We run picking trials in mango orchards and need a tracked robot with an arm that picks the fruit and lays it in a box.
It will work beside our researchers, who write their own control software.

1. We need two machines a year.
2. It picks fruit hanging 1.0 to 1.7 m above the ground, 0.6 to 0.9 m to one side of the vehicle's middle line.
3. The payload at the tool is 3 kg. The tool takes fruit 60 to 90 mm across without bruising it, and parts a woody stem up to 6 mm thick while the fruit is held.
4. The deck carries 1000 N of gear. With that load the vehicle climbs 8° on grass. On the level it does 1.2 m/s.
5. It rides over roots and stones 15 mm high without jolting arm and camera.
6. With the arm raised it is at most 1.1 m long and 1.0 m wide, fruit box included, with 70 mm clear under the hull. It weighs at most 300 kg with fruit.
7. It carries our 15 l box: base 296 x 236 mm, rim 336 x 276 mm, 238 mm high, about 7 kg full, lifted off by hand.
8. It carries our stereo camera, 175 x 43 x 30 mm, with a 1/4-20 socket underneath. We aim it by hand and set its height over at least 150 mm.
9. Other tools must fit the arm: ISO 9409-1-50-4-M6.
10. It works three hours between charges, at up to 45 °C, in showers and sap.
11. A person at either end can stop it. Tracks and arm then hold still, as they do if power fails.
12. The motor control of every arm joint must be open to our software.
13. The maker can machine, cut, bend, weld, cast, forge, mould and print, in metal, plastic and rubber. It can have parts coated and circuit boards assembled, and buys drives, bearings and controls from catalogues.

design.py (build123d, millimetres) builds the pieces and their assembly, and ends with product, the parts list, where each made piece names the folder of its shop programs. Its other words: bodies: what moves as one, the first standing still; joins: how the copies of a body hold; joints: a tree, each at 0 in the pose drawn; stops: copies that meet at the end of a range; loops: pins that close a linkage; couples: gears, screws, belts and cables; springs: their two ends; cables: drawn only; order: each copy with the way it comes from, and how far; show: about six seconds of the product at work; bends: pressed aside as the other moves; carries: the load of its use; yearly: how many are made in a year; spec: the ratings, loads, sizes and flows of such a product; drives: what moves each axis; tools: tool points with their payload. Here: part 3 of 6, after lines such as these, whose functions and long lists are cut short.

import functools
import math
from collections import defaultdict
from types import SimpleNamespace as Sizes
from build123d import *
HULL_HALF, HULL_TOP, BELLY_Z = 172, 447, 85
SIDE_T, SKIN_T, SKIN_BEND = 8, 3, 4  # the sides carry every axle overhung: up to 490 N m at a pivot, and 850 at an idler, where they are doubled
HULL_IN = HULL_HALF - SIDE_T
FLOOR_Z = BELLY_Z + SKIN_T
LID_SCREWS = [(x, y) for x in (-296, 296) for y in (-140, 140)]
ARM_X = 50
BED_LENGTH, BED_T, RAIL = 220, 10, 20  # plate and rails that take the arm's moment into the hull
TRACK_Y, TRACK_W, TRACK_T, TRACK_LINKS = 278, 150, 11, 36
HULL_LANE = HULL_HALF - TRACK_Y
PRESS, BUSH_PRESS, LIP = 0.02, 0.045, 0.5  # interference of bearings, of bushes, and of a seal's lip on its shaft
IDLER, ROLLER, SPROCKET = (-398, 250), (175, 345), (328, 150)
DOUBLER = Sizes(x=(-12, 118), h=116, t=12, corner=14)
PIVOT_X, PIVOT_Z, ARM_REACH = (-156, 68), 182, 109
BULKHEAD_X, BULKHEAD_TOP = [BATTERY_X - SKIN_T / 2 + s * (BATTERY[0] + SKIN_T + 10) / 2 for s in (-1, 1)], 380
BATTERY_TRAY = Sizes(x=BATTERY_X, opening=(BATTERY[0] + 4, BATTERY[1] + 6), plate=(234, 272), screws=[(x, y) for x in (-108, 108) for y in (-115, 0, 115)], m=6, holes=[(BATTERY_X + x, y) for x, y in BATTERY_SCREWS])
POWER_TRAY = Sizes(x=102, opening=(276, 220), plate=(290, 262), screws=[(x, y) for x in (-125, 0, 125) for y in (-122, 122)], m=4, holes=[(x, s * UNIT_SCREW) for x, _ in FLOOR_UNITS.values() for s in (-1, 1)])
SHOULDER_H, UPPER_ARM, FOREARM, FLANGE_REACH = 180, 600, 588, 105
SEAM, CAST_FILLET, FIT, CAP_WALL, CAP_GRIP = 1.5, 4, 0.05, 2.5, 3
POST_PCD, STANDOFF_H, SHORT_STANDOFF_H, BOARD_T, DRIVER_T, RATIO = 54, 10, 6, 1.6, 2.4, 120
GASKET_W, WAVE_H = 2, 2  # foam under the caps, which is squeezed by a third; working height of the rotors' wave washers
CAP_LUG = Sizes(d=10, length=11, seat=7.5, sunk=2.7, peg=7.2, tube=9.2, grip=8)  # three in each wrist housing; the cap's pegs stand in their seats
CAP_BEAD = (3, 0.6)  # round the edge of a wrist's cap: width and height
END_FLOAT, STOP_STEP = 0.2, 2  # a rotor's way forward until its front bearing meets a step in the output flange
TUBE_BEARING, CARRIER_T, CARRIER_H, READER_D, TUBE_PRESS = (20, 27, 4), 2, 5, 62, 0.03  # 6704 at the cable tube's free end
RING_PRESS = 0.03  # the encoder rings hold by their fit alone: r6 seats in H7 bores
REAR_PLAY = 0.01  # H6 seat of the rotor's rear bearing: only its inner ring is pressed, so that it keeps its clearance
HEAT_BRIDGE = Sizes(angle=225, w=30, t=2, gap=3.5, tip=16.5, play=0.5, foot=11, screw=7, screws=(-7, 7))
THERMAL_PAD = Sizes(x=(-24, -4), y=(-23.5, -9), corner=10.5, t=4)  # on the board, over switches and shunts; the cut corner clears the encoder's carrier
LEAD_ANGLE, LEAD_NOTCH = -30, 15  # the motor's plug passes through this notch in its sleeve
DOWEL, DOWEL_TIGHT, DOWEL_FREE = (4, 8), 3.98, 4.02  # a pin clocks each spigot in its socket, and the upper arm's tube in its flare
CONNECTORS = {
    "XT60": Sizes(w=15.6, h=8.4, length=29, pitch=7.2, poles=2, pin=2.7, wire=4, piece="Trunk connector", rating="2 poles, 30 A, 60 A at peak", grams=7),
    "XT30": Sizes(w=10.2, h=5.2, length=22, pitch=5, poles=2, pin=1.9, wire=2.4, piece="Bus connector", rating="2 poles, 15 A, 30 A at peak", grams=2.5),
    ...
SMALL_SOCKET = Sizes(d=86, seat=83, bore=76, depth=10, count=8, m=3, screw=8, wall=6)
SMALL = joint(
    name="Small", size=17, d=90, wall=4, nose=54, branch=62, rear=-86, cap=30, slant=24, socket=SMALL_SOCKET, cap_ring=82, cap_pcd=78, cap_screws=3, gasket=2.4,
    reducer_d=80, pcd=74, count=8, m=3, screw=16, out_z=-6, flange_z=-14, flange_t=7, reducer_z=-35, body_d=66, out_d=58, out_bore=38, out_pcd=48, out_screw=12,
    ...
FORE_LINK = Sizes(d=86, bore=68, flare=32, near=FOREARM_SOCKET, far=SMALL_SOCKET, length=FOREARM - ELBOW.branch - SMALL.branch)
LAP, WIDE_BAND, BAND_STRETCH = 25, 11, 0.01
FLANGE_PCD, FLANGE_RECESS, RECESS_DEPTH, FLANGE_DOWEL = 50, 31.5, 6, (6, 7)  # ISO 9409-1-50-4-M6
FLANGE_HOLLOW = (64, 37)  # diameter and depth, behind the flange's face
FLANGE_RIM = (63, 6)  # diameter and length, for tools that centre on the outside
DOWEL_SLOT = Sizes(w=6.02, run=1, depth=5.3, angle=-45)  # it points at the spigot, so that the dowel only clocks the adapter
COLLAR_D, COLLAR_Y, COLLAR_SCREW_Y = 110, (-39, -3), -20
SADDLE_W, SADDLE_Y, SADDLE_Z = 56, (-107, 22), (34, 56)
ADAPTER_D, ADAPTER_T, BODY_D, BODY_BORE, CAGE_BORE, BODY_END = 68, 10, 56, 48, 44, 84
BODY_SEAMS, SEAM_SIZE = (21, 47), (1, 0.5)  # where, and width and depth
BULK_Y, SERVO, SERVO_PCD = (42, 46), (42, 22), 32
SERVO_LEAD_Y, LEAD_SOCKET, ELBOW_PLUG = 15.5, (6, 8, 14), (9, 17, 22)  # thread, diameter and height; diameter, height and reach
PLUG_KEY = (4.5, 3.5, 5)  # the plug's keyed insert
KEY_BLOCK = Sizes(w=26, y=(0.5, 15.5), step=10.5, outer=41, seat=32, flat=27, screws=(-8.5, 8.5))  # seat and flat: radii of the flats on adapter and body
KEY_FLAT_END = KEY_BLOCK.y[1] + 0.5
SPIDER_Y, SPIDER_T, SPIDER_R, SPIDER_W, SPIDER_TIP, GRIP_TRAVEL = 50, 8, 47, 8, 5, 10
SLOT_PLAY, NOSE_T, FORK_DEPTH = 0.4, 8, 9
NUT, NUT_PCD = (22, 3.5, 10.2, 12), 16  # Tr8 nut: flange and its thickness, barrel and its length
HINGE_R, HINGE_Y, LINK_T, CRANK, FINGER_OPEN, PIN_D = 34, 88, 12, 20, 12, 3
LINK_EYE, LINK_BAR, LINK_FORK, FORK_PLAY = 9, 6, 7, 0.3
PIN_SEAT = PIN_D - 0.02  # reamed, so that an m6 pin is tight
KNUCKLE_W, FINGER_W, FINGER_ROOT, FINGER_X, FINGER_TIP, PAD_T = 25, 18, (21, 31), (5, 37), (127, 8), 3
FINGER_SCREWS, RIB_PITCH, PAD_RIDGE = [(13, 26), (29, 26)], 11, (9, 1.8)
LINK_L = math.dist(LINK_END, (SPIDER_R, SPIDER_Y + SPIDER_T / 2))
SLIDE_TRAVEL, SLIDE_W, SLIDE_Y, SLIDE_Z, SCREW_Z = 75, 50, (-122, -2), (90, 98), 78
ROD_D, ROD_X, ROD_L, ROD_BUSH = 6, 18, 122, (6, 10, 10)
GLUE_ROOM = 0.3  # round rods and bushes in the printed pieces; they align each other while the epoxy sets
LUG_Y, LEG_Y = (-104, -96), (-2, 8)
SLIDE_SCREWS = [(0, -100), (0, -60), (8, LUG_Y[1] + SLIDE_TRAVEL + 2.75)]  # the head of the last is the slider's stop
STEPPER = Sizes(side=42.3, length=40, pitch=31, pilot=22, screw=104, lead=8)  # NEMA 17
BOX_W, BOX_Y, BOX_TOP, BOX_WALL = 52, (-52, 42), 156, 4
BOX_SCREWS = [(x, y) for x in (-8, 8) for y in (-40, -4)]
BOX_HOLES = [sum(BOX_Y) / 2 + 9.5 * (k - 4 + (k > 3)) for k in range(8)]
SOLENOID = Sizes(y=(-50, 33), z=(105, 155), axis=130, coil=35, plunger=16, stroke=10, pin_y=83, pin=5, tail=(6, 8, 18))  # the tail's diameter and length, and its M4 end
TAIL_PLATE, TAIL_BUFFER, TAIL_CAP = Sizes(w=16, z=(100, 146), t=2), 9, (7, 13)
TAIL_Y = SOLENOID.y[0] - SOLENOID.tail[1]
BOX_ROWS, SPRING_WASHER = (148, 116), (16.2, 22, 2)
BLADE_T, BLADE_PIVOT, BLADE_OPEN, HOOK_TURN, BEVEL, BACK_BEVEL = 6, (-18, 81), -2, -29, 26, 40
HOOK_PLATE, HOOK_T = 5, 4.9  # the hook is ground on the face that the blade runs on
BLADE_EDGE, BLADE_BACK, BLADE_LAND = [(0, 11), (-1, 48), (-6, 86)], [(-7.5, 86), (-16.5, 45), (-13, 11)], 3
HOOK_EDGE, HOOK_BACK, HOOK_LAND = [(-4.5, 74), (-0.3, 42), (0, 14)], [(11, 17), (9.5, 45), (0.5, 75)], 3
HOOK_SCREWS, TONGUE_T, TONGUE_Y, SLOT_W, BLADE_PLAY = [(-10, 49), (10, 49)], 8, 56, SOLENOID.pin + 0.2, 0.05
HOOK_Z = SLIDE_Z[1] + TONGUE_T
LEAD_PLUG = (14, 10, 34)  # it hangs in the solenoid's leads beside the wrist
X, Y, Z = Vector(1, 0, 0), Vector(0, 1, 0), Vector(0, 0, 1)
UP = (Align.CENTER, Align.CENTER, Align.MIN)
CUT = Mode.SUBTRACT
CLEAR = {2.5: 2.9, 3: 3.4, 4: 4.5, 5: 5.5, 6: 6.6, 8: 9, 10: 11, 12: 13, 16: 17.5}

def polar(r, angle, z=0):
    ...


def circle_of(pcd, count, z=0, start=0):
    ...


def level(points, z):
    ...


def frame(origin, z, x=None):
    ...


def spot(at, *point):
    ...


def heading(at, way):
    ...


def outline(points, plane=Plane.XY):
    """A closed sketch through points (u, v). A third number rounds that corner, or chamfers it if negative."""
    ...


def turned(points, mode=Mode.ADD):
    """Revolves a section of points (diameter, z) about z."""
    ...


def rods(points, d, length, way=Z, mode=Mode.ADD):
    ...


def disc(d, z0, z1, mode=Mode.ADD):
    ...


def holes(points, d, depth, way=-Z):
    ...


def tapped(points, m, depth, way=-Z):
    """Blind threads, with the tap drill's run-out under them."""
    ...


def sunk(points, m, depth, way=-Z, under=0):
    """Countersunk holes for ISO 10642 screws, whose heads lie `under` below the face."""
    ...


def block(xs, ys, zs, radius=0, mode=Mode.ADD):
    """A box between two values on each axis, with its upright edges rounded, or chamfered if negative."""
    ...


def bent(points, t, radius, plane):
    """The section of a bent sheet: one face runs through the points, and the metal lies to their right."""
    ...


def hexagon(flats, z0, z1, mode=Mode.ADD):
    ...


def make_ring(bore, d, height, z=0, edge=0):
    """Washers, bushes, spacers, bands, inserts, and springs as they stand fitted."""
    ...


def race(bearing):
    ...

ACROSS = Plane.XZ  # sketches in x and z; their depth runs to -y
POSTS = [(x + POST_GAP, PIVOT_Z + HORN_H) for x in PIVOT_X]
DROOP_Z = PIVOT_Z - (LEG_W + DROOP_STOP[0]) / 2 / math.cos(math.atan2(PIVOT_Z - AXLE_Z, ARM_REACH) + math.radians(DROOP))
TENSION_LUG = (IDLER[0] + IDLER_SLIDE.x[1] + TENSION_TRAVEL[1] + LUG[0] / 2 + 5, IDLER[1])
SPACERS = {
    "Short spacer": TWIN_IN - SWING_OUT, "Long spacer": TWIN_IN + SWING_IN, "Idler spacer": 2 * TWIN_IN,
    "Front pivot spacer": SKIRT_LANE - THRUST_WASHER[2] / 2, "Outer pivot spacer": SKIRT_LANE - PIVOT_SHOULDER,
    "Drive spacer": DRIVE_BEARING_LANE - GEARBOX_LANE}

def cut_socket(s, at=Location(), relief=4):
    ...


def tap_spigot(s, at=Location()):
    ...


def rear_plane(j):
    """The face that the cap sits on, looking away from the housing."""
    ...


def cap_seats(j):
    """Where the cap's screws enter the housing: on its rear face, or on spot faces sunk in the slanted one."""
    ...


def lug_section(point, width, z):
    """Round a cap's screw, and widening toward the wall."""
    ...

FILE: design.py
def band_bore(s):
    return round(s.seat * (1 - BAND_STRETCH), 1)  # under its seat's size, so that it grips


def make_band(s, extra=0):
    return make_ring(band_bore(s), s.d, s.depth + extra, -extra)


def make_flare(link):
    """z runs into the socket; the tube lies toward -z."""
    s, d, end, lap = link.near, link.near.bore - FIT, -link.flare, link.d - 8
    inner = [(lap, end, -0.5), (lap, end + LAP)]
    if d - 2 * s.wall > lap:
        inner += [(link.bore, end + LAP), (link.bore, end + LAP + 4), (d - 2 * s.wall, -6)]
    else:
        inner += [(d - 2 * s.wall, end + LAP)]
    with BuildPart() as flare:
        turned([(d - 2 * s.wall, s.depth, -0.5), (d, s.depth, -0.8), (d, -0.3), (s.seat, -0.3), (s.seat, -WIDE_BAND), (s.d, -WIDE_BAND), (s.d, -WIDE_BAND - 2),
                (link.d, -WIDE_BAND - 0.62 * (link.flare - WIDE_BAND), 0.9 * link.flare), (link.d, end), *inner])
        tap_spigot(s)
        holes([(0, 0, end + LAP / 2)], DOWEL_FREE, s.d / 2, Y)
    return flare.part


def make_tube(link):
    """z runs into the far socket; the flare lies toward -z."""
    s, shoulder, lap = link.far, link.flare - link.length, link.d - 8.1
    with BuildPart() as tube:
        turned([(link.bore, shoulder - LAP + 1), (lap, shoulder - LAP + 1, -0.8), (lap, shoulder), (link.d, shoulder), (link.d, -0.3), (s.bore - FIT, -0.3), (s.bore - FIT, s.depth, -0.8), (link.bore, s.depth)])
        tap_spigot(s)
        holes([(0, -link.d / 2, shoulder - LAP / 2)], DOWEL_TIGHT, (link.d - link.bore) / 2 + 1, Y)
    return tube.part


def make_forearm():
    """One piece with its flare. z runs into the wrist's socket."""
    link = FORE_LINK
    near, far, root = link.near, link.far, -link.length
    with BuildPart() as tube:
        turned([(link.bore, root - near.depth), (near.bore - FIT, root - near.depth, -0.8), (near.bore - FIT, root + 0.3), (near.seat, root + 0.3), (near.seat, root + WIDE_BAND), (near.d, root + WIDE_BAND),
                (near.d, root + WIDE_BAND + 1), (link.d, root + link.flare, 150), (link.d, -0.3), (far.bore - FIT, -0.3), (far.bore - FIT, far.depth, -0.8), (link.bore, far.depth)])
        tap_spigot(far)
        tap_spigot(near, frame((0, 0, root), -Z, X))
    return tube.part


def make_output_flange(j):
    """The rotor's front bearing slides in it on a wave washer, up to a step that takes the wave generator's thrust."""
    s, d, seat, width, floor = j.socket, j.socket.bore - FIT, j.bearing[1] + 0.02, j.bearing[2], j.out_z - 1 + WAVE_H
    stop = j.out_z - 1 + END_FLOAT
    with BuildPart() as flange:
        turned([(j.tube[0] + 1, 0), (d - 2 * s.wall, 0), (d - 2 * s.wall, s.depth, -0.5), (d, s.depth, -0.8), (d, j.out_z, -0.8), (j.out_bore - FIT, j.out_z), (j.out_bore - FIT, j.out_z - width - 1, -0.5),
                (seat, j.out_z - width - 1, -0.5), (seat, stop), (j.bearing[1] - STOP_STEP, stop), (j.bearing[1] - STOP_STEP, floor), (j.tube[0] + 1, floor)])
        holes(circle_of(j.out_pcd, j.count), CLEAR[j.m], -j.out_z)
        tap_spigot(s)
    return flange.part


def make_lip_seal(j):
    """It fills the seam, and its lip presses on the output flange."""
    bore = j.socket.bore
    with BuildPart() as seal:
        turned([(bore, -5.5), (j.reducer_d, -5.5), (j.reducer_d, -SEAM), (j.d - 1, -SEAM), (j.d - 1, -0.2), (bore, -0.2), (bore, -2.5), (bore - LIP, -3.3), (bore - LIP, -3.9), (bore, -4.7)])
    return seal.part


def make_wave_washer(j):
    """Three waves, at their working height."""
    t, outer = 0.4, j.bearing[1] - STOP_STEP - 0.2
    wave = lambda d: Edge.make_spline([polar(d / 2, a, (WAVE_H - t) / 2 * (1 + math.cos(math.radians(3 * a)))) for a in range(0, 360, 10)], periodic=True)
    with BuildPart() as washer:
        extrude(Face.make_surface_from_curves(wave(outer - 5), wave(outer)), t, Z)
    return washer.part


def make_reducer_case(j):
    """Outer ring of the crossed roller bearing, with the flexspline and the seat of the input seal."""
    seal, width = j.seal
    with BuildPart() as case:
        turned([(j.out_d + 0.4, j.out_z - 1), (j.body_d, j.out_z - 1, -0.5), (j.body_d, j.flange_z), (j.reducer_d - FIT, j.flange_z, -0.5), (j.reducer_d - FIT, j.seat_z), (j.motor_d, j.seat_z), (j.motor_d, j.reducer_z, -0.8),
                (seal, j.reducer_z, -0.4), (seal, j.reducer_z + width), (j.hub_d + 2, j.reducer_z + width), (j.hub_d + 2, j.cam_z[0] - 0.5), (j.out_d - 8, j.cam_z[0] - 0.5), (j.out_d - 8, j.seat_z + 1), (j.out_d + 0.4, j.seat_z + 1)])
        holes(circle_of(j.pcd, j.count, j.flange_z, 180 / j.count), CLEAR[j.m], j.flange_t)
    return case.part


def make_reducer_output(j):
    """Inner ring of the crossed roller bearing, with the circular spline round the wave generator."""
    (low, high), step = j.cam_z, j.seat_z + 1.2
    with BuildPart() as output:
        turned([(j.out_bore, j.out_z, -0.4), (j.out_d, j.out_z, -0.4), (j.out_d, step), (j.out_d - 8.4, step), (j.out_d - 8.4, low), (j.cam_d + 0.4, low), (j.cam_d + 0.4, high + 0.5), (j.out_bore, high + 0.5)])
        holes(circle_of(j.out_pcd, j.count, j.out_z), j.m, 2 * j.m + 2)
    return output.part


def make_wave_generator(j):
    with BuildPart() as cam:
        add(make_ring(j.cam_bore, j.cam_d, j.cam_z[1] - j.cam_z[0], j.cam_z[0], 0.4))
        holes(circle_of(j.cam_pcd, 4, j.cam_z[1], 45), CLEAR[j.cam_m], j.cam_z[1] - j.cam_z[0])
    return cam.part


def brake_screws(j, z):
    return circle_of(j.brake_pcd, 3, z, 0)


def posts(z):
    return circle_of(POST_PCD, 3, z, 60)


def lead_notch(j):
    """The two ends of its middle line, on its floor."""
    return [polar(r, LEAD_ANGLE, j.floor_z + 1) for r in (j.lead_r + 1, j.sleeve_d / 2 + 2)]


def bridge_screws(j, z, angle=HEAT_BRIDGE.angle):
    return [Vector(j.brake_d / 2 + HEAT_BRIDGE.play + HEAT_BRIDGE.screw, y, z).rotate(Axis.Z, angle) for y in HEAT_BRIDGE.screws]


def make_motor_sleeve(j):
    seat, width = j.bearing[1] + REAR_PLAY, j.bearing[2]
    rim, bore = j.motor_d - 2 * j.rim + 1, j.motor_d + FIT
    with BuildPart() as sleeve:
        turned([(bore, j.seat_z, -0.5), (j.reducer_d - FIT, j.seat_z, -0.3), (j.reducer_d - FIT, j.ring_z, -0.3), (j.sleeve_d, j.ring_z), (j.sleeve_d, j.back_z, -0.8), (j.bearing[1] - 4, j.back_z),
                (j.bearing[1] - 4, j.floor_z - width), (seat, j.floor_z - width), (seat, j.floor_z, -0.5), (rim, j.floor_z), (rim, j.stack_z), (bore, j.stack_z)])
        holes(circle_of(j.pcd, j.count, j.seat_z, 180 / j.count), CLEAR[j.m], j.sleeve_t)
        holes(brake_screws(j, j.back_z), j.brake_m, width + 3, Z)
        if j.bridged:
            tapped(bridge_screws(j, j.back_z), 3, 7, Z)
        start, end = lead_notch(j)
        with BuildSketch(Plane((start + end) / 2, x_dir=end - start, z_dir=-Z)):
            SlotCenterToCenter((end - start).length, LEAD_NOTCH)
        extrude(amount=start.Z - j.back_z, mode=CUT)
    return sleeve.part


def make_stator(j):
    top = j.stack_z + j.stack
    outer, inner = j.motor_d - 2 * j.rim, j.motor_bore + 2.6
    with BuildPart() as stator:
        turned([(j.motor_bore, j.stack_z), (inner, j.stack_z), (inner, j.stack_z - j.winding, -1.3), (outer, j.stack_z - j.winding, -1.3), (outer, j.stack_z), (j.motor_d, j.stack_z),
                (j.motor_d, top), (outer, top), (outer, top + j.winding, -1.3), (inner, top + j.winding, -1.3), (inner, top), (j.motor_bore, top)])
        with Locations((0, 0, j.stack_z)):
            with PolarLocations(j.motor_bore / 2, j.slots):
                Box(2.4, 1.2, j.stack, align=UP, mode=CUT)
    return stator.part


def make_rotor(j):
    return make_ring(j.rotor_bore, j.motor_bore - 1.2, j.stack + 4, j.stack_z - 2)


def make_rotor_shaft(j):
    journal, width = j.bearing[0] + PRESS / 2, j.bearing[2]
    nose, collar, end = j.out_z - 1, j.stack_z + j.stack + 2, j.brake_z - 4.5
    shoulder, seat = race(j.bearing), j.rotor_bore - 0.03
    with BuildPart() as shaft:
        turned([(j.shaft_bore, nose), (journal, nose, -0.5), (journal, nose - width), (j.cam_bore - 0.02, nose - width, -0.2), (j.cam_bore - 0.02, j.cam_z[0]), (j.hub_d, j.cam_z[0], -0.8), (j.hub_d, collar + 2), (j.rotor_bore + 3, collar + 2),
                (j.rotor_bore + 3, collar), (seat, collar), (seat, j.stack_z - 2, -0.5), (shoulder, j.stack_z - 2), (shoulder, j.floor_z), (journal, j.floor_z), (journal, j.floor_z - width, max((j.tail_d - journal) / 2, -0.3)),
                (j.tail_d, j.floor_z - width), (j.tail_d, j.brake_z - 1.5), (j.ring_seat + RING_PRESS, j.brake_z - 1.5), (j.ring_seat + RING_PRESS, end, -0.3), (j.shaft_bore, end)])
        tapped(circle_of(j.cam_pcd, 4, j.cam_z[0], 45), j.cam_m, 2.4 * j.cam_m)
        for s in (-1, 1):  # two flats drive the brake's disc
            block((s * j.flats / 2, s * j.tail_d), j.tail_d, (end, j.back_z), mode=CUT)
    return shaft.part


def make_cable_tube(j):
    """It brings the output's angle back to its encoder ring. It is pressed into the output flange up to its collar, and the bus plug passes through it."""
    (d, bore), floor, shoulder, seat = j.tube, j.out_z - 1 + WAVE_H, j.brake_z - 5.5, j.tube_seat + RING_PRESS
    tail = [(seat, j.tube_z, -0.3)]
    if j.tube_seat == TUBE_BEARING[0]:  # the rear bearing sits on the tube itself
        journal = j.tube_seat + PRESS / 2
        tail = [(seat, shoulder - 3), (journal, shoulder - 5), (journal, j.tube_z, -0.3)]
    with BuildPart() as tube:
        turned([(bore, 2, -1), (d + 6, 2, -0.3), (d + 6, 0), (d + 1 + TUBE_PRESS, 0), (d + 1 + TUBE_PRESS, floor), (d, floor - 2), (d, shoulder), (seat, shoulder), *tail, (bore, j.tube_z, -0.4)])
    return tube.part


def make_brake_body(j):
    room = j.brake_pcd - 10
    with BuildPart() as body:
        turned([(j.tail_d + 2, j.brake_z), (j.brake_d, j.brake_z, -0.8), (j.brake_d, j.back_z), (j.tail_d + 2, j.back_z), (j.tail_d + 2, j.back_z - 1.4), (room + 1, j.back_z - 1.4), (room + 1, j.back_z - 5.6), (j.tail_d + 2, j.back_z - 5.6)])
        holes(brake_screws(j, j.back_z), CLEAR[j.brake_m], j.brake_h)
        holes(posts(j.brake_z), 3, 6.5, Z)
    return body.part

def make_brake_disc(j):
    with BuildPart() as plate:
        with BuildSketch(Plane.XY.offset(j.back_z - 5.5)):
            Circle(j.brake_pcd / 2 - 5)
            with BuildSketch(mode=CUT):
                Circle(j.tail_d / 2 + 0.03)
                Rectangle(j.flats + 0.06, j.brake_d, mode=Mode.INTERSECT)
        extrude(amount=4)
    return plate.part


def make_motor_ring(j):
    return make_ring(j.ring_seat, 40, 3, j.brake_z - 4.5)


def make_output_ring(j):
    """On the thin tubes its hub is the journal of the rear bearing."""
    with BuildPart() as ring:
        add(make_ring(j.tube_seat, 30, 3, j.brake_z - 8.5))
        if j.tube_seat < TUBE_BEARING[0]:
            turned([(j.tube_seat, j.tube_z), (TUBE_BEARING[0] + PRESS / 2, j.tube_z, -0.3), (TUBE_BEARING[0] + PRESS / 2, j.brake_z - 8.5), (j.tube_seat, j.brake_z - 8.5)])
    return ring.part


def make_encoder_carrier():
    """The reader lies on z = 0, and the rear bearing floats in the boss."""
    seat = TUBE_BEARING[1] + 0.02
    with BuildPart() as carrier:
        turned([(25.4, 0), (READER_D, 0, -0.3), (READER_D, -CARRIER_T, -0.3), (32, -CARRIER_T), (32, -CARRIER_H, -0.3), (seat, -CARRIER_H, -0.3), (seat, -0.7), (25.4, -0.7)])
        holes(posts(0), CLEAR[3], CARRIER_T)
    return carrier.part


def make_encoder_reader():
    with BuildPart() as reader:
        add(make_ring(TUBE_BEARING[0] + 1, READER_D, BOARD_T))
        block((-21, -16), 5, (BOARD_T, BOARD_T + 5))  # reads the motor's ring
        block((11, 15), 5, (BOARD_T, BOARD_T + 1))  # reads the output's ring
        holes(posts(BOARD_T), 3.2, BOARD_T)
    return reader.part


def make_board_blank(size):
    with BuildPart() as blank:
        add(make_ring(size.hole, size.d, DRIVER_T))
        holes(posts(DRIVER_T), 3.2, DRIVER_T)
        if size.notch:  # the screws of the wrist's caps pass here
            holes([(p.X, p.Y, DRIVER_T) for p in cap_seats(SMALL)], size.notch, DRIVER_T)
    return blank.part


def make_driver_board(size):
    with BuildPart() as board:
        add(make_board_blank(size))
        for kind, at, way in size.sockets.values():
            if (c := CONNECTORS[kind]).pitch:  # the pins of the power sockets
                holes([Vector(at) + polar(c.pitch * (k - (c.poles - 1) / 2), way + 90) for k in range(c.poles)], c.pin, DRIVER_T, Z)
    return board.part


def make_heat_bridge(j):
    """x runs outward. Its foot is screwed to the motor's sleeve on heat paste, and its tongue presses the thermal pad on to the board."""
    b = HEAT_BRIDGE
    web, tongue = j.brake_d / 2 + b.play, j.board_z + b.gap + b.t
    with BuildPart() as bridge:
        extrude(bent([(b.tip, tongue), (web, tongue), (web, j.back_z), (web + b.foot, j.back_z)], b.t, b.t, ACROSS), b.w / 2, both=True)
        holes(bridge_screws(j, j.back_z, 0), CLEAR[3], b.t)
    return bridge.part


def make_thermal_pad():
    """As thick as it is cut."""
    (x0, x1), (y0, y1) = THERMAL_PAD.x, THERMAL_PAD.y
    with BuildPart() as pad:
        extrude(outline([(x0, y0), (x1, y0), (x1, y1, -THERMAL_PAD.corner), (x0, y1)]), THERMAL_PAD.t)
    return pad.part


def make_connector(kind):
    """A socket with its plug in. It hangs under z = 0, and the wires leave along x."""
    c = CONNECTORS[kind]
    with BuildPart() as pair:
        block((-1, 0.6 * c.length), c.w, (-c.h, 0))
        block((0.6 * c.length, c.length), c.w - 0.6, (0.3 - c.h, -0.3))
    return pair.part


def cap_edge(j):
    """The cap's edge stands off the housing by the squeezed gasket."""
    return rear_plane(j).offset(j.gasket * 2 / 3)


def make_cap(j):
    end, edge, points = j.rear - j.cap, 7, cap_seats(j)
    with BuildPart() as cap:
        turned([(0, end), (j.d, end, edge), (j.d, j.rear), (j.d - 2 * CAP_WALL, j.rear), (j.d - 2 * CAP_WALL, end + CAP_WALL, edge - CAP_WALL), (0, end + CAP_WALL)])
        split(bisect_by=cap_edge(j), keep=Keep.TOP)
        rods(points, 10, j.cap - CAP_WALL + 0.1, -Z)
        holes(points, CLEAR[3], j.cap)
        holes([p - Z * CAP_GRIP for p in points], 6.5, j.cap)
    return cap.part


def make_wrist_cap(j):
    """Three pegs centre it in its housing, set the gasket's squeeze and take the screws. It touches neither board nor encoder."""
    end, edge, points, (width, height) = j.rear - j.cap, 9, cap_seats(j), CAP_BEAD
    with BuildPart() as room:
        turned([(0, end + CAP_WALL), (j.d - 2 * CAP_WALL, end + CAP_WALL, edge - CAP_WALL), (j.d - 2 * CAP_WALL, 0), (0, 0)])
        for point in points:
            extrude(lug_section(point, CAP_LUG.tube, end), -end, mode=CUT)
    with BuildPart() as bead:
        disc(j.d + 2 * height, end, 0)
        split(bisect_by=cap_edge(j).offset(width), keep=Keep.BOTTOM)
    with BuildPart() as cap:
        turned([(0, end), (j.d, end, edge), (j.d, 0), (0, 0)])
        add(bead.part)
        add(room.part, mode=CUT)
        split(bisect_by=cap_edge(j), keep=Keep.TOP)
        rods([p - Z * 0.5 for p in points], CAP_LUG.peg, CAP_LUG.grip, -Z)
        with Locations(*[frame(p, -Z) for p in points]):
            Cone(CAP_LUG.peg / 2 - 0.3, CAP_LUG.peg / 2, 0.5, align=UP)  # lead-in
        holes(points, CLEAR[3], -end)
        holes([p - Z * CAP_LUG.grip for p in points], 6.2, -end)
    return cap.part


def make_gasket(j):
    """As thick as it is sold."""
    with BuildPart() as gasket:
        add(make_ring(j.d - 2 * GASKET_W, j.d, j.d, j.rear - j.d / 2))
        split(bisect_by=rear_plane(j), keep=Keep.TOP)
        split(bisect_by=rear_plane(j).offset(j.gasket), keep=Keep.BOTTOM)
    return gasket.part


FLANGE_L = FLANGE_REACH - SMALL.nose
COLLAR_SCREWS = circle_of(2, 4, start=45)  # their directions


def make_tool_flange_blank():
    s, (rim, length) = SMALL_SOCKET, FLANGE_RIM
    with BuildPart() as blank:
        turned([(0, 0), (s.seat, 0), (s.seat, s.depth), (s.d, s.depth), (s.d, FLANGE_L - length, -0.3), (rim, FLANGE_L - length), (rim, FLANGE_L, -0.5), (0, FLANGE_L)])
    return blank.part


def make_tool_flange():
    """z = 0 is the seam, and x points to the scissors. The floor of its recess shuts the wrist against rain and sap."""
    s, (hollow, depth), floor = SMALL_SOCKET, FLANGE_HOLLOW, FLANGE_L - RECESS_DEPTH
    with BuildPart() as flange:
        add(make_tool_flange_blank())
        disc(hollow, 0, depth, CUT)
        turned([(0, floor), (FLANGE_RECESS, floor), (FLANGE_RECESS, FLANGE_L - 0.5), (FLANGE_RECESS + 1, FLANGE_L), (0, FLANGE_L)], CUT)
        cut_socket(s)
        tapped(circle_of(FLANGE_PCD, 4, FLANGE_L, 45), 6, 10)
        holes([(FLANGE_PCD / 2, 0, FLANGE_L)], *FLANGE_DOWEL)
        for way in COLLAR_SCREWS:
            holes([way * s.d / 2 + Z * (FLANGE_L + COLLAR_SCREW_Y)], 4, 12, -way)
        holes([(0, -s.d / 2, FLANGE_L + COLLAR_SCREW_Y)], 8, 12, Y)  # port for a tool's lead
    return flange.part


def make_port_plug():
    with BuildPart() as plug:
        turned([(0, -8), (8, -8, -0.8), (8, 0), (12, 0), (12, 3, -0.5), (8, 3), (8, 6, -0.5), (0, 6)])
        hexagon(4, 2, 6, CUT)
    return plug.part


# ---------------------------------------------------------------- gripper; z of its round pieces runs forward, and the fingers stand on their x and y
BODY_SCREW_Y, BODY_SCREWS = ADAPTER_T + 4.5, COLLAR_SCREWS[:3]  # the saddle covers the fourth place
NOSE_SCREWS = circle_of((BODY_D + CAGE_BORE) / 2, 4, BODY_END + NOSE_T, 45)
NUT_SCREWS = circle_of(NUT_PCD, 2)
NUT_END = SPIDER_Y + NUT[3]


def make_adapter():
    top = ADAPTER_T + 9
    with BuildPart() as adapter:
        turned([(20, -5), (FLANGE_RECESS - FIT, -5, -0.5), (FLANGE_RECESS - FIT, 0), (ADAPTER_D, 0, -0.5), (ADAPTER_D, ADAPTER_T, -1), (BODY_BORE - FIT, ADAPTER_T), (BODY_BORE - FIT, top, -0.5), (20, top)])
        holes(circle_of(FLANGE_PCD, 4, top), CLEAR[6], top)
        holes(circle_of(FLANGE_PCD, 4, top), 11, top - 3.5)
        with BuildSketch():
            SlotCenterPoint(polar(FLANGE_PCD / 2, DOWEL_SLOT.angle), polar((FLANGE_PCD + DOWEL_SLOT.run) / 2, DOWEL_SLOT.angle), DOWEL_SLOT.w)
        extrude(amount=DOWEL_SLOT.depth, mode=CUT)
        for way in BODY_SCREWS:
            tapped([way * (BODY_BORE / 2) + Z * BODY_SCREW_Y], 3, 6, -way)
        block((-ADAPTER_D, -KEY_BLOCK.seat), ADAPTER_D, (0, ADAPTER_T), mode=CUT)
        tapped(key_block_screws(KEY_BLOCK.seat), 3, 6, X)
    return adapter.part


def key_block_screws(r):
    return [(-r, y, ADAPTER_T / 2) for y in KEY_BLOCK.screws]


def make_key_block():
    """Its lip lies on a flat of the gripper's body, and clocks the fingers to the scissors."""
    k, (back, front) = KEY_BLOCK, KEY_BLOCK.y
    with BuildPart() as key:
        with BuildSketch(Plane.YZ.offset(-k.outer)):
            with Locations((0, (back + front) / 2)):
                RectangleRounded(k.w, front - back, 1.5)
        extrude(amount=k.outer - k.flat - FIT)
        block((-k.seat, 0), k.w, (0, k.step), mode=CUT)
        sunk(key_block_screws(k.outer), 3, k.outer - k.seat, X)
    return key.part


def make_lead_socket():
    m, d, height = LEAD_SOCKET
    with BuildPart() as socket:
        turned([(0, -5), (m, -5), (m, 0), (d - 1.5, 0), (d - 1.5, height / 2), (d, height / 2, -0.4), (d, height, -0.4), (0, height)])
        hexagon(d, 0, 3)
        block(*PLUG_KEY[:2], (height - PLUG_KEY[2], height), 1, CUT)
    return socket.part


def make_elbow_plug():
    """The lead leaves along x."""
    d, height, reach = ELBOW_PLUG
    with BuildPart() as plug:
        turned([(0, 0), (d - 1, 0), (d + 1, height, 3), (0, height)])
        block(*PLUG_KEY[:2], (-PLUG_KEY[2], 0), 1)
        with Locations(frame((0, 0, height - d / 2 - 1), X)):
            Cone(d / 2 - 0.3, 3.2, reach, align=UP)
    return plug.part


def make_gripper_blank():
    with BuildPart() as blank:
        turned([(BODY_BORE, ADAPTER_T, -0.5), (BODY_D, ADAPTER_T, -0.5), (BODY_D, BODY_END, -0.3), (CAGE_BORE, BODY_END, -0.5), (CAGE_BORE, BULK_Y[1]), (NUT[0] + 1, BULK_Y[1]), (NUT[0] + 1, BULK_Y[0]), (BODY_BORE, BULK_Y[0])])
    return blank.part


def make_gripper_body():
    with BuildPart() as body:
        add(make_gripper_blank())
        for y in BODY_SEAMS:
            add(make_ring(BODY_D - 2 * SEAM_SIZE[1], BODY_D + 1, SEAM_SIZE[0], y), mode=CUT)
        for sizes in ((BODY_D + 2, SPIDER_W + SLOT_PLAY), (SPIDER_W + SLOT_PLAY, BODY_D + 2)):
            block(*sizes, (SPIDER_Y, BODY_END), mode=CUT)
        tapped([p - Z * NOSE_T for p in NOSE_SCREWS], 3, 7)
        holes(circle_of(SERVO_PCD, 4, BULK_Y[1], 45), CLEAR[3], BULK_Y[1] - BULK_Y[0])
        for way in BODY_SCREWS:
            sunk([way * (BODY_D / 2) + Z * BODY_SCREW_Y], 3, 5, -way, 0.2)
        holes([(0, BODY_D / 2, SERVO_LEAD_Y)], LEAD_SOCKET[0], (BODY_D - BODY_BORE) / 2 + 1, -Y)
        block((-BODY_D, -KEY_BLOCK.flat), BODY_D, (ADAPTER_T, KEY_FLAT_END), mode=CUT)
    return body.part


def make_servo_case():
    with BuildPart() as case:
        turned([(0, BULK_Y[0] - SERVO[1]), (SERVO[0], BULK_Y[0] - SERVO[1], -1), (SERVO[0], BULK_Y[0]), (8.1, BULK_Y[0]), (8.1, BULK_Y[0] - 10), (0, BULK_Y[0] - 10)])
        holes(circle_of(SERVO_PCD, 4, BULK_Y[0], 45), 3, 6)
    return case.part


def make_lead_nut():
    """The front of its flange lies on z = 0."""
    with BuildPart() as nut:
        turned([(8.1, -NUT[1]), (NUT[0], -NUT[1]), (NUT[0], 0), (NUT[2], 0), (NUT[2], NUT[3]), (8.1, NUT[3])])
        holes(NUT_SCREWS, 3, NUT[1])
    return nut.part


def fourfold(points):
    """An outline of four like quarters."""
    return [(*tuple(Vector(*p[:2]).rotate(Axis.Z, a))[:2], *p[2:]) for a in (0, 90, 180, 270) for p in points]


def make_spider():
    half, tongue, neck, tip = SPIDER_W / 2, SPIDER_TIP / 2, SPIDER_R - LINK_EYE, SPIDER_R + 3.5
    arm = [(14, half, 3), (neck - 4, half), (neck, tongue, 3), (tip, tongue)]
    with BuildPart() as spider:
        extrude(outline(fourfold([(p[0], -p[1], *p[2:]) for p in arm] + arm[::-1]), Plane.XY.offset(SPIDER_Y)), SPIDER_T)
        holes([(0, 0, SPIDER_Y)], NUT[2] + 0.2, SPIDER_T, Z)
        holes([p + Z * SPIDER_Y for p in NUT_SCREWS], CLEAR[3], SPIDER_T, Z)
        for a in (0, 90, 180, 270):
            holes([polar(SPIDER_R, a, SPIDER_Y + SPIDER_T / 2) + polar(tongue, a + 90)], PIN_SEAT, SPIDER_TIP, polar(-1, a + 90))
    return spider.part


def make_gripper_nose():
    half, tip = LINK_T / 2, HINGE_R + 4
    quarter = [(tip, -half), (tip, half), (24.5, half, 2.6), (24.5, 18, 3), (18, 24.5, 3), (half, 24.5, 2.6)]
    with BuildPart() as nose:
        extrude(outline(fourfold(quarter), Plane.XY.offset(BODY_END)), NOSE_T)
        disc(CAGE_BORE - FIT, NUT_END + GRIP_TRAVEL, BODY_END)  # pilot, and the nut's stop
        holes([(0, 0, NUT_END + GRIP_TRAVEL)], 8.2, 10, Z)
        holes(NOSE_SCREWS, CLEAR[3], NOSE_T)
        for a in (0, 90, 180, 270):
            holes([polar(HINGE_R, a, HINGE_Y) + polar(half, a + 90)], PIN_D + 0.05, LINK_T, polar(-1, a + 90))
    return nose.part


def make_finger_link():
    """Its fork straddles an arm of the spider, and its other eye lies in the knuckle."""
    with BuildPart() as link:
        with BuildSketch() as shape:
            SlotCenterPoint((LINK_L / 2, 0), (0, 0), LINK_BAR)
            with Locations((0, 0), (LINK_L, 0)):
                Circle(LINK_EYE / 2)
            fillet(shape.vertices().filter_by(lambda v: abs(v.Y) > 1), 4)
        extrude(amount=LINK_T / 2, both=True)
        block((-LINK_EYE, LINK_FORK), 2 * LINK_EYE, SPIDER_TIP + FORK_PLAY, mode=CUT)
        holes([(x, 0, LINK_T / 2) for x in (0, LINK_L)], PIN_D + 0.05, LINK_T)
    return link.part


def make_knuckle():
    """About its hinge: x points outward, y along the finger, z along the pins."""
    (inner, outer), (root, top), half = FINGER_X, FINGER_ROOT, KNUCKLE_W / 2
    with BuildPart() as knuckle:
        extrude(outline([(-5, -5, 5), (CRANK + 5, -5, 5), (CRANK + 5, 8, 6), (outer, 17, 2), (outer, top), (inner, top), (inner, 17, 6), (-5, 8, 4)]), half, both=True)
        block((-10, 45), (-10, FORK_DEPTH), LINK_T + FORK_PLAY, mode=CUT)
        block((0, 45), (root, top), FINGER_W, mode=CUT)
        holes([(x, 0, half) for x in (0, CRANK)], PIN_SEAT, KNUCKLE_W)
        holes(level(FINGER_SCREWS, half), CLEAR[3], 5)
        holes(level(FINGER_SCREWS, -half), 3, 5, Z)
        for s in (-1, 1):  # a row of small pockets in each side, drilled round
            holes([(x, 14, s * half) for x in (9, 14, 19, 24)], 2.2, 3, Z * -s)
    return knuckle.part


def finger_edges(y):
    """Inner and outer face of the finger at y."""
    (inner, outer), f = FINGER_X, max(y - FINGER_ROOT[1], 0) / (FINGER_TIP[0] - PAD_T - FINGER_ROOT[1])
    middle, half = (inner + outer) / 2, (outer - inner + f * (FINGER_TIP[1] - outer + inner)) / 2
    return middle - half, middle + half


def make_finger():
    """A fin ray: two skins tied by ribs, so that it curls round the fruit."""
    (root, top), tip = FINGER_ROOT, FINGER_TIP[0] - PAD_T
    with BuildPart() as finger:
        extrude(outline([(finger_edges(y)[k], y) for k, y in ((0, root), (1, root), (1, top), (1, tip), (0, tip), (0, top))]), FINGER_W / 2, both=True)
        for y in range(top + 3, tip - 10, RIB_PITCH):
            extrude(outline([(finger_edges(v)[k] + (3, -3)[k], v, 1.6) for k, v in ((0, y), (1, y), (1, y + 8), (0, y + 8))]), FINGER_W / 2, both=True, mode=CUT)
        holes(level(FINGER_SCREWS, FINGER_W / 2), 3.2, FINGER_W)
    return finger.part


def make_finger_pad():
    """The soft facing, which wraps over the tip."""
    start, tip = FINGER_ROOT[1] + 2, FINGER_TIP[0] - PAD_T
    (a, _), (b, c), (_, d) = finger_edges(start), finger_edges(tip), finger_edges(tip - 11)
    with BuildPart() as pad:
        extrude(outline([(a, start), (b, tip), (c, tip), (d, tip - 11), (d + 2, tip - 11), (c + 2, tip + PAD_T, 2), (b - PAD_T, tip + PAD_T, 2), (a - PAD_T, start)]), FINGER_W / 2, both=True)
        width, height = PAD_RIDGE
        for y in range(start + 10, tip - 10, RIB_PITCH):  # a ridge over each rib
            ridge = ((-width / 2, 1, 0), (-width / 2, 0, 0), (0, -height, 4), (width / 2, 0, 0), (width / 2, 1, 0))
            extrude(outline([(finger_edges(y + v)[0] - PAD_T + u + 0.3, y + v, r) for v, u, r in ridge]), FINGER_W / 2, both=True)
    return pad.part


# ---------------------------------------------------------------- slide and scissors, in the tool's own axes
STEPPER_FACE = frame((0, SLIDE_Y[0], SCREW_Z), Y, X)
STEPPER_SCREWS = [(x * STEPPER.pitch / 2, y * STEPPER.pitch / 2) for x in (-1, 1) for y in (-1, 1)]
SLIDE_FLOOR, SLIDE_BACK = SADDLE_Z[1] + 3, SLIDE_Y[0] + 5
BUSH_Y = (-42, SLIDE_Y[1] - ROD_BUSH[2])
BLOCK_Y = BUSH_Y[0] - 2
SOLENOID_SCREWS = [(s, BOX_HOLES[k], BOX_ROWS[0]) for s in (-1, 1) for k in (2, 6)]
COLLAR_WAYS = [way.rotate(Axis.X, 90) for way in COLLAR_SCREWS]


def make_saddle():
    with BuildPart() as saddle:
        rods([(0, COLLAR_Y[0], 0)], COLLAR_D, COLLAR_Y[1] - COLLAR_Y[0], Y)
        block(SADDLE_W, SADDLE_Y, SADDLE_Z, 2)
        holes([(0, SADDLE_Y[0], 0)], SMALL_SOCKET.d + 0.5, 200, Y)
        holes([(0, SADDLE_Y[0], 0)], SMALL.d + 4, COLLAR_Y[0] - SADDLE_Y[0], Y)  # clears the wrist
        for way in COLLAR_WAYS:
            holes([way * 70 + Y * COLLAR_SCREW_Y], CLEAR[4], 30, -way)
            holes([way * 70 + Y * COLLAR_SCREW_Y], 8, 70 - COLLAR_D / 2 + 1, -way)
        holes([(-COLLAR_D / 2, COLLAR_SCREW_Y, 0)], 16, 15, X)  # window for the flange's port
        holes(level(SLIDE_SCREWS, SADDLE_Z[1]), 4, 7)
    return saddle.part


def make_slide_base():
    half, top = SLIDE_W / 2, SLIDE_Z[0] - 0.5
    with BuildPart() as base:
        block(SLIDE_W, SLIDE_Y, (SADDLE_Z[1], top))
        block(SLIDE_W, (SLIDE_Y[0], SLIDE_BACK), (top, SCREW_Z + 23))
        block(SLIDE_W - 6, (SLIDE_BACK, BLOCK_Y), (SLIDE_FLOOR, top), mode=CUT)
        block(23.6, (BLOCK_Y, SLIDE_Y[1]), (SLIDE_FLOOR, top), mode=CUT)
        holes([(0, SLIDE_Y[0], SCREW_Z)], STEPPER.pilot + 0.5, 5, Y)
        holes([spot(STEPPER_FACE, *p) for p in STEPPER_SCREWS], CLEAR[3], 5, Y)
        holes([(s * STEPPER.pitch / 2, SLIDE_BACK, SCREW_Z - STEPPER.pitch / 2) for s in (-1, 1)], 5.6, SLIDE_Y[1] - SLIDE_BACK, Y)  # for the key
        holes([(s * ROD_X, BLOCK_Y, SCREW_Z) for s in (-1, 1)], ROD_D + 1, 2, Y)
        holes([(s * ROD_X, BUSH_Y[0], SCREW_Z) for s in (-1, 1)], ROD_BUSH[1] + GLUE_ROOM, SLIDE_Y[1] - BUSH_Y[0], Y)
        sunk(level(SLIDE_SCREWS[:2], SLIDE_FLOOR), 3, 3)
        holes([(*SLIDE_SCREWS[2], SLIDE_FLOOR)], CLEAR[3], 3)
        holes([(half, -100, 71)], 4, 3, -X)  # the home switch's lead
    return base.part


def make_home_switch():
    """It senses the end of a guide rod, 1 above it."""
    top = SCREW_Z - ROD_D / 2 - 1
    with BuildPart() as switch:
        block((13, SLIDE_W / 2 - 3), (-106, -94), (top - 6, top))
    return switch.part


def make_slider():
    with BuildPart() as slider:
        block(SLIDE_W - 6, (LUG_Y[0], LEG_Y[1]), SLIDE_Z)
        block(SLIDE_W, LEG_Y, (SADDLE_Z[1] + 1, SLIDE_Z[1]))
        block(22.6, LUG_Y, (SLIDE_FLOOR + 0.6, SLIDE_Z[0]))
        holes([(0, LUG_Y[0], SCREW_Z)], NUT[2] + 0.3, 8, Y)
        holes([(s * NUT_PCD / 2, LUG_Y[0], SCREW_Z) for s in (-1, 1)], CLEAR[3], 8, Y)
        holes([(s * NUT_PCD / 2, LEG_Y[0], SCREW_Z) for s in (-1, 1)], 6, 10, Y)  # for the key
        holes([(s * ROD_X, LEG_Y[0], SCREW_Z) for s in (-1, 1)], ROD_D + GLUE_ROOM, 8, Y)
        holes([(*SLIDE_SCREWS[2], SLIDE_Z[1])], 6.5, 8)  # for the stop screw
        holes(level(BOX_SCREWS, SLIDE_Z[1]), 4, 7)
    return slider.part


def make_stepper_case():
    side, length = STEPPER.side, STEPPER.length
    with BuildPart() as case:
        block(side, side, (-8, 0), -4.5)
        block(side, side, (-length, 9 - length), -4.5)
        disc(STEPPER.pilot, 0, 2)
        block(16, (-side / 2 - 5, -side / 2), (-length, 8 - length))  # socket of its leads
        holes([(0, 0, 2)], 8.1, 9)
        holes(level(STEPPER_SCREWS, 0), 3, 4.5)
    return case.part


def make_stepper_stator():
    with BuildPart() as stator:
        block(STEPPER.side, STEPPER.side, (9 - STEPPER.length, -8), -6)
    return stator.part


def make_solenoid_box():
    floor, half = SLIDE_Z[1] + BOX_WALL, BOX_W / 2
    with BuildPart() as box:
        block(BOX_W, BOX_Y, (SLIDE_Z[1], BOX_TOP))
        block(BOX_W - 2 * BOX_WALL + 0.4, BOX_Y, (floor, BOX_TOP), mode=CUT)
        block(BOX_W - 14, (SOLENOID.y[1] + 1, TONGUE_Y), (SLIDE_Z[1], HOOK_Z), 3)  # tongue for the hook
        holes([(-half, y, z) for y in BOX_HOLES for z in BOX_ROWS], 2.2, BOX_W, X)
        holes([(s * half, y, z) for s, y, z in SOLENOID_SCREWS[:2]], CLEAR[3], BOX_W, X)
        sunk(level(BOX_SCREWS, floor), 3, BOX_WALL)
        holes(level(HOOK_SCREWS, HOOK_Z), CLEAR[4], TONGUE_T)
    return box.part


def make_solenoid_frame():
    (back, front), half = SOLENOID.y, BOX_W / 2 - BOX_WALL + 0.2
    with BuildPart() as case:
        block(2 * half, SOLENOID.y, SOLENOID.z)
        block(2 * half - 7, (back + 3, front - 3), SOLENOID.z, mode=CUT)
        rods([(0, back + 3, SOLENOID.axis)], SOLENOID.coil, front - back - 6, Y)  # coil
        holes([(0, front, SOLENOID.axis)], SOLENOID.plunger + 0.1, 45 + SOLENOID.stroke, -Y)
        holes([(0, back, SOLENOID.axis)], SOLENOID.tail[0] + 0.1, 30, Y)
        for s, y, z in SOLENOID_SCREWS:
            holes([(s * half, y, z)], 3, 3.5, X * -s)
    return case.part


def make_solenoid_plunger():
    front, z = SOLENOID.y[1], SOLENOID.axis
    with BuildPart() as plunger:
        rods([(0, front - 45, z)], SOLENOID.plunger, SOLENOID.pin_y + 6 - front + 45, Y)
        rods([(0, TAIL_Y, z)], SOLENOID.tail[0], front - TAIL_Y, Y)
        rods([(0, TAIL_Y, z)], 4, SOLENOID.tail[2], -Y)
        holes([(0, SOLENOID.pin_y, z + 8)], SOLENOID.pin - 0.02, 16)
    return plunger.part


def make_tail_plate():
    """It stands on the plunger's tail. It meets the buffer with the blades open, and a finger draws it back to try them."""
    with BuildPart() as plate:
        block(TAIL_PLATE.w, [z - SOLENOID.axis for z in TAIL_PLATE.z], (0, TAIL_PLATE.t), 3)
        holes([(0, 0, TAIL_PLATE.t)], 4.2, TAIL_PLATE.t)
    return plate.part


DRIVE_PIN = (Vector(0, SOLENOID.pin_y) - Vector(BLADE_PIVOT)).rotate(Axis.Z, -BLADE_OPEN)  # on the blade
HOOK_AT = Pos(*BLADE_PIVOT, HOOK_Z) * Rot(0, 0, HOOK_TURN)
PIN_PATH = [(0, SOLENOID.pin_y), (0, SOLENOID.pin_y - SOLENOID.stroke)]
BLADE_EYE = 6


def on_hook(points):
    return [(*tuple(spot(HOOK_AT.inverse(), *p[:2]))[:2], *p[2:]) for p in points]


def jaw(*arcs):
    """The face between two arcs, whose ends are joined straight."""
    return Face(Wire([edge for a, b in (arcs, arcs[::-1]) for edge in (Edge.make_three_point_arc(*a), Edge.make_line(a[-1], b[0]))]))


def ground_arc(points):
    """The wheel's way along an arc: it runs out past the tip."""
    arc = Edge.make_three_point_arc(*points)
    centre, (root, middle, tip) = arc.arc_center, sorted(map(Vector, points), key=lambda p: p.Y)
    beyond = centre + (tip + Y * 4 - centre).normalized() * arc.radius
    return Edge.make_three_point_arc(*(root, middle, beyond)[::1 if points[0][1] < points[-1][1] else -1])


def bevel(points, z, angle):
    """Grinds along an arc. The metal lies to its left and rises from z, or falls if the angle is negative."""
    arc, slope = ground_arc(points), math.tan(math.radians(angle))
    left, run = Z.cross(arc % 0), (BLADE_T + 1) / abs(slope)
    wedge = Face(Wire.make_polygon([arc @ 0 + left * u + Z * (z + v * slope) for u, v in ((-1, -1), (run, run), (-1, run))]))
    revolve(wedge, Axis(arc.arc_center, (arc @ 0 - arc.arc_center).cross(arc % 0)), math.degrees(arc.length / arc.radius), mode=CUT)


def make_blade_blank():
    """About its pivot: the edge lies along +y and faces +x. Eye, edge and back are ground after hardening."""
    lever, near, far = DRIVE_PIN.normalized(), -BLADE_PIVOT[0], math.dist(PIN_PATH[1], BLADE_PIVOT)
    with BuildPart() as blade:
        with BuildSketch():
            add(jaw(BLADE_EDGE, BLADE_BACK))
            add(outline([(0, 0), BLADE_EDGE[0], BLADE_BACK[-1], (-8.5, -2.5)]))
            Circle(9)
            SlotCenterPoint(lever * far / 2, lever * far, 15)
            SlotCenterPoint(lever * (near + far) / 2, lever * (far + 0.5), SLOT_W, mode=CUT)
        extrude(amount=BLADE_T)
        holes([(0, 0, BLADE_T)], BLADE_EYE - 0.3, BLADE_T)
    return blade.part


def make_blade():
    with BuildPart() as blade:
        add(make_blade_blank())
        holes([(0, 0, BLADE_T)], BLADE_EYE, BLADE_T)
        bevel(BLADE_EDGE, 0, BEVEL)
        bevel(BLADE_BACK, BLADE_LAND, BACK_BEVEL)
    return blade.part


def make_hook_blank(t):
    """About the pivot: the fixed jaw, whose hollow keeps the stem from sliding out, and whose heel lies against the solenoid."""
    heel = on_hook([(8, 91, 6), (8, 64, 8), (16, 55, 4), (16, SOLENOID.y[1], 2), (-16, SOLENOID.y[1], 2), (-16, 52, 20)])
    start, end = [Vector(p) for p in on_hook(PIN_PATH)]
    with BuildPart() as hook:
        with BuildSketch() as shape:
            add(jaw(HOOK_BACK, HOOK_EDGE))
            fillet(shape.vertices().sort_by(Axis.Y)[-2:], 2)
            add(outline([(-9, -4, 6), (-6, 8, 6), (0, 10), HOOK_EDGE[-1], HOOK_BACK[0], *heel]))
            SlotCenterPoint((start + end) / 2, end + (end - start).normalized() * 0.5, SLOT_W, mode=CUT)
        extrude(amount=t)
        holes(level([(0, 0)], t), 5, t)
        holes(level(on_hook(HOOK_SCREWS), t), CLEAR[4], t)
    return hook.part


def make_hook():
    with BuildPart() as hook:
        add(make_hook_blank(HOOK_T))
        for side in (HOOK_EDGE, HOOK_BACK):
            bevel(side, HOOK_T - HOOK_LAND, -BACK_BEVEL)
    return hook.part


def make_pivot_screw():
    """It is screwed into the hook until the blade just swings free, and a nut locks it. z = 0 lies between the blades."""
    head = BLADE_T + BLADE_PLAY
    with BuildPart() as screw:
        turned([(0, -12), (5, -12, -0.4), (5, 0.5), (5.97, 0.5), (5.97, head), (11, head), (11, BLADE_T + 3.5, 2), (0, BLADE_T + 3.5)])
        hexagon(3, BLADE_T + 1, BLADE_T + 5, CUT)
    return screw.part


def make_lead_plug():
    """Both halves, pushed together. The leads leave at its ends, on z."""
    width, depth, length = LEAD_PLUG
    with BuildPart() as plug:
        block(width, depth, (0, length / 2), 1)
        block(width - 1.5, depth - 1.5, (-length / 2, 0), 1)
    return plug.part


# ---------------------------------------------------------------- where each copy stands, what joins it, and in which order it goes in
PIECES, PLACES, BODIES = {}, defaultdict(list), defaultdict(list, chassis=[])
JOINS, JOINTS, COUPLES, DRIVES, STOPS, LOOPS, SPRINGS, BENDS, CABLES = [], [], [], [], [], [], [], [], []
STANDARDS = {"Screw": "ISO4762", "Button screw": "ISO7380", "Sunk screw": "ISO10642", "Bolt": "ISO4017", "Nut": "ISO10511", "Thin nut": "ISO4035", "Washer": "ISO7089", "Clinch nut": "CLINCH", "Insert": "INSERT", "Pin": "ISO2338"}
STEEL, ALLOY, STAINLESS = "mild steel S235", "aluminium 6061-T6", "stainless steel 304"
BLACK, WHITE, BLACK_ALLOY, CREAM = "#16181b paint", "#e6e9ec paint", "#17181b anodised aluminium", "#ddd9bd plastic"


def made(material, finish, *names, **more):
    for name in names:
        PIECES[name] = {"folder": name.lower().replace(" ", "_"), "material": material, "finish": finish, **more}


def bought(name, sold_as, material, finish, grams, **more):
    PIECES[name] = {"bought": sold_as, "material": material, "finish": finish, "grams": grams, **more}


def put(name, body, *places):
    kind, _, size = name.rpartition(" ")
    if name not in PIECES:
        PIECES[name] = {"bought": f"{STANDARDS[kind]} {size}"}
    names = [f"{name}-{len(PLACES[name]) + k + 1}" for k in range(len(places))]
    PLACES[name] += places
    BODIES[body] += names
    return names


def join(how, these, those):
    JOINS.extend([a, b, how] for a in these for b in those)


def hinge(name, on, moves, at, way=Z, span=None, kind="hinge", **more):
    JOINTS.append({"name": name, "type": kind, "on": on, "moves": moves, "at": at.position, "axis": heading(at, way), **({"range": span} if span else {}), **more})


def cable(d, colour, *runs):
    """Each run is a body, a frame, and points in that frame."""
    points = [(body, spot(at, Vector(p))) for body, at, *some in runs for p in some]
    ways = [((b[1] - p[1]).normalized() if b is not p else Vector()) + ((p[1] - a[1]).normalized() if a is not p else Vector()) for a, p, b in zip(points[:1] + points, points, points[1:] + points[-1:])]
    CABLES.append({"d": d, "finish": f"{colour} rubber", "through": [[body, p, way.normalized()] for (body, p), way in zip(points, ways)]})


class Steps(list):
    """An order of assembly, for the robot or for a group that is built aside."""

    def __init__(self, name="", first=None):
        super().__init__([{"put": first}] if first else [])
        self.name = name

    def fit(self, what, way=None, travel=0, **more):
        if isinstance(what, Steps):
            self.append({"group": what.name, "steps": what})
        self.append({"put": [f"@{what.name}"] if isinstance(what, Steps) else what, **({"from": way, "travel": travel} if way else {}), **more})
        return what

    def screws(self, name, body, at, points=((0, 0, 0),), out=Z, travel=0, then=()):
        """Screws, nuts, washers or standoffs that bear on the points and come from `out`."""
        length = float(name.rpartition("x")[2]) if "x" in name.rpartition(" ")[2] else 12
        names, way, travel = put(name, body, *[at * frame(p, out) for p in points]), heading(at, out), travel or length + 3
        return self.fit(names, path=[way * travel, *then]) if then else self.fit(names, way, travel)


WORLD, ORDER = Location(), Steps()


def upright(y):
    """For a flat piece in x and height, with its bottom face at y."""
    return frame((0, y, 0), -Y, X)


def lane(side, point, w=0):
    """On a track's axle, with z outward. side is -1 on the left and 1 on the right."""
    return frame((point[0], side * (TRACK_Y + w), point[1]), Y * side, X)

# ---- hull
made("structural steel S355", BLACK, "Hull side left", "Hull side right", "Doubler")
made(STEEL, BLACK, "Nose panel", "Tail panel", "Belly", "Bulkhead", "Bed rail", "Tension lug", "Spring post", "Droop stop", "Arm bed", "Lid", "Battery tray", "Power tray", "Bin shelf", "Bin stop", "Handset shelf")
belly = ORDER.fit(put("Belly", "chassis", Pos(0, 0, BELLY_Z)))
join("press", belly, ORDER.screws("Clinch nut M5", "chassis", WORLD, [(tray.x + x, y, FLOOR_Z) for tray in (BATTERY_TRAY, POWER_TRAY) for x, y in tray.screws]))
bulkheads = ORDER.fit(put("Bulkhead", "chassis", *[frame((x, 0, 0), X, Y) for x in BULKHEAD_X]), Z, 30)
walls, droop_stops = [], {}
for side, name, y in ((-1, "left", -HULL_IN), (1, "right", HULL_HALF)):
    wall = Steps(f"{name} hull side", plate := put(f"Hull side {name}", "chassis", upright(y)))
    rail = wall.fit(put("Bed rail", "chassis", Pos(ARM_X, side * (HULL_IN - RAIL / 2), HULL_TOP - BED_T)), Y * -side, 30)
    doubler = wall.fit(put("Doubler", "chassis", lane(side, IDLER, HULL_LANE - SIDE_T - DOUBLER.t)), Y * -side, 30)
    lug = wall.fit(put("Tension lug", "chassis", frame((TENSION_LUG[0], side * HULL_HALF, TENSION_LUG[1]), Y * side, X)), Y * side, 30)
    bars = wall.fit(put("Spring post", "chassis", *[lane(side, p) for p in POSTS]) + put("Droop stop", "chassis", *[lane(side, (x, DROOP_Z)) for x in PIVOT_X]), Y * side, 30)
    droop_stops.update({(side, x): bar for x, bar in zip(PIVOT_X, bars[2:])})
    ORDER.fit(wall, Y * side, 40)
    join("weld", plate, rail + doubler + lug + bars + belly + bulkheads)  # MIG fillets
    walls += plate
ends = []
for name, at in (("Nose panel", Rot(0, 0, 180)), ("Tail panel", WORLD)):
    end = Steps(name.lower(), panel := put(name, "chassis", at))
    join("press", panel, end.screws("Clinch nut M5", "chassis", at, level(LID_SCREWS[2:], HULL_TOP - SKIN_T), -Z))
    ORDER.fit(end, heading(at, X), 170)
    ends += panel
join("weld", ends, walls + belly)
join("weld", belly, bulkheads)

# ---- running gear
made(ALLOY, BLACK_ALLOY, "Wheel", "Top roller", "Drum", "Star spacer", "Bearing housing", "Spring seat", "Jack seat")
made("steel C45", "zinc steel", "Pivot", "Roller axle", "Twin axle", "Single axle")
made("structural steel S355", "zinc steel", "Idler slide")
made("alloy steel 42CrMo4", "zinc steel", "Idler axle")  # bar quenched and tempered as sold
made("steel C45", "blackened steel", "Drive shaft")
made(STEEL, "zinc steel", *SPACERS)
made(STEEL, BLACK, "Swing arm", "Swing hub", "Side plate", "Star wheel", "Keeper plate", "Guard plate", "Guard rim", "Guard post")
made("spring steel", "blackened steel", "Road spring")
bought("Track", f"endless rubber track {TRACK_W} x 60 x {TRACK_LINKS}, with steel cords and guide lugs", "rubber NR", "#2b2c2e rubber", 7500)
bought("Wheel bearing inner ring", "double-row ball bearing 3005-2RS, 25 x 47 x 16", "bearing steel 100Cr6", "bright steel", 38)
bought("Wheel bearing outer ring", "double-row ball bearing 3005-2RS, 25 x 47 x 16", "bearing steel 100Cr6", "dark grey steel", 72)
PIECES["Drive bearing inner ring"] = PIECES["Drive bearing outer ring"] = {"bought": "BEARING 6205"}
bought("Shaft seal", "rotary shaft seal 32 x 52 x 7, type A", "rubber NBR", "black rubber", 14)
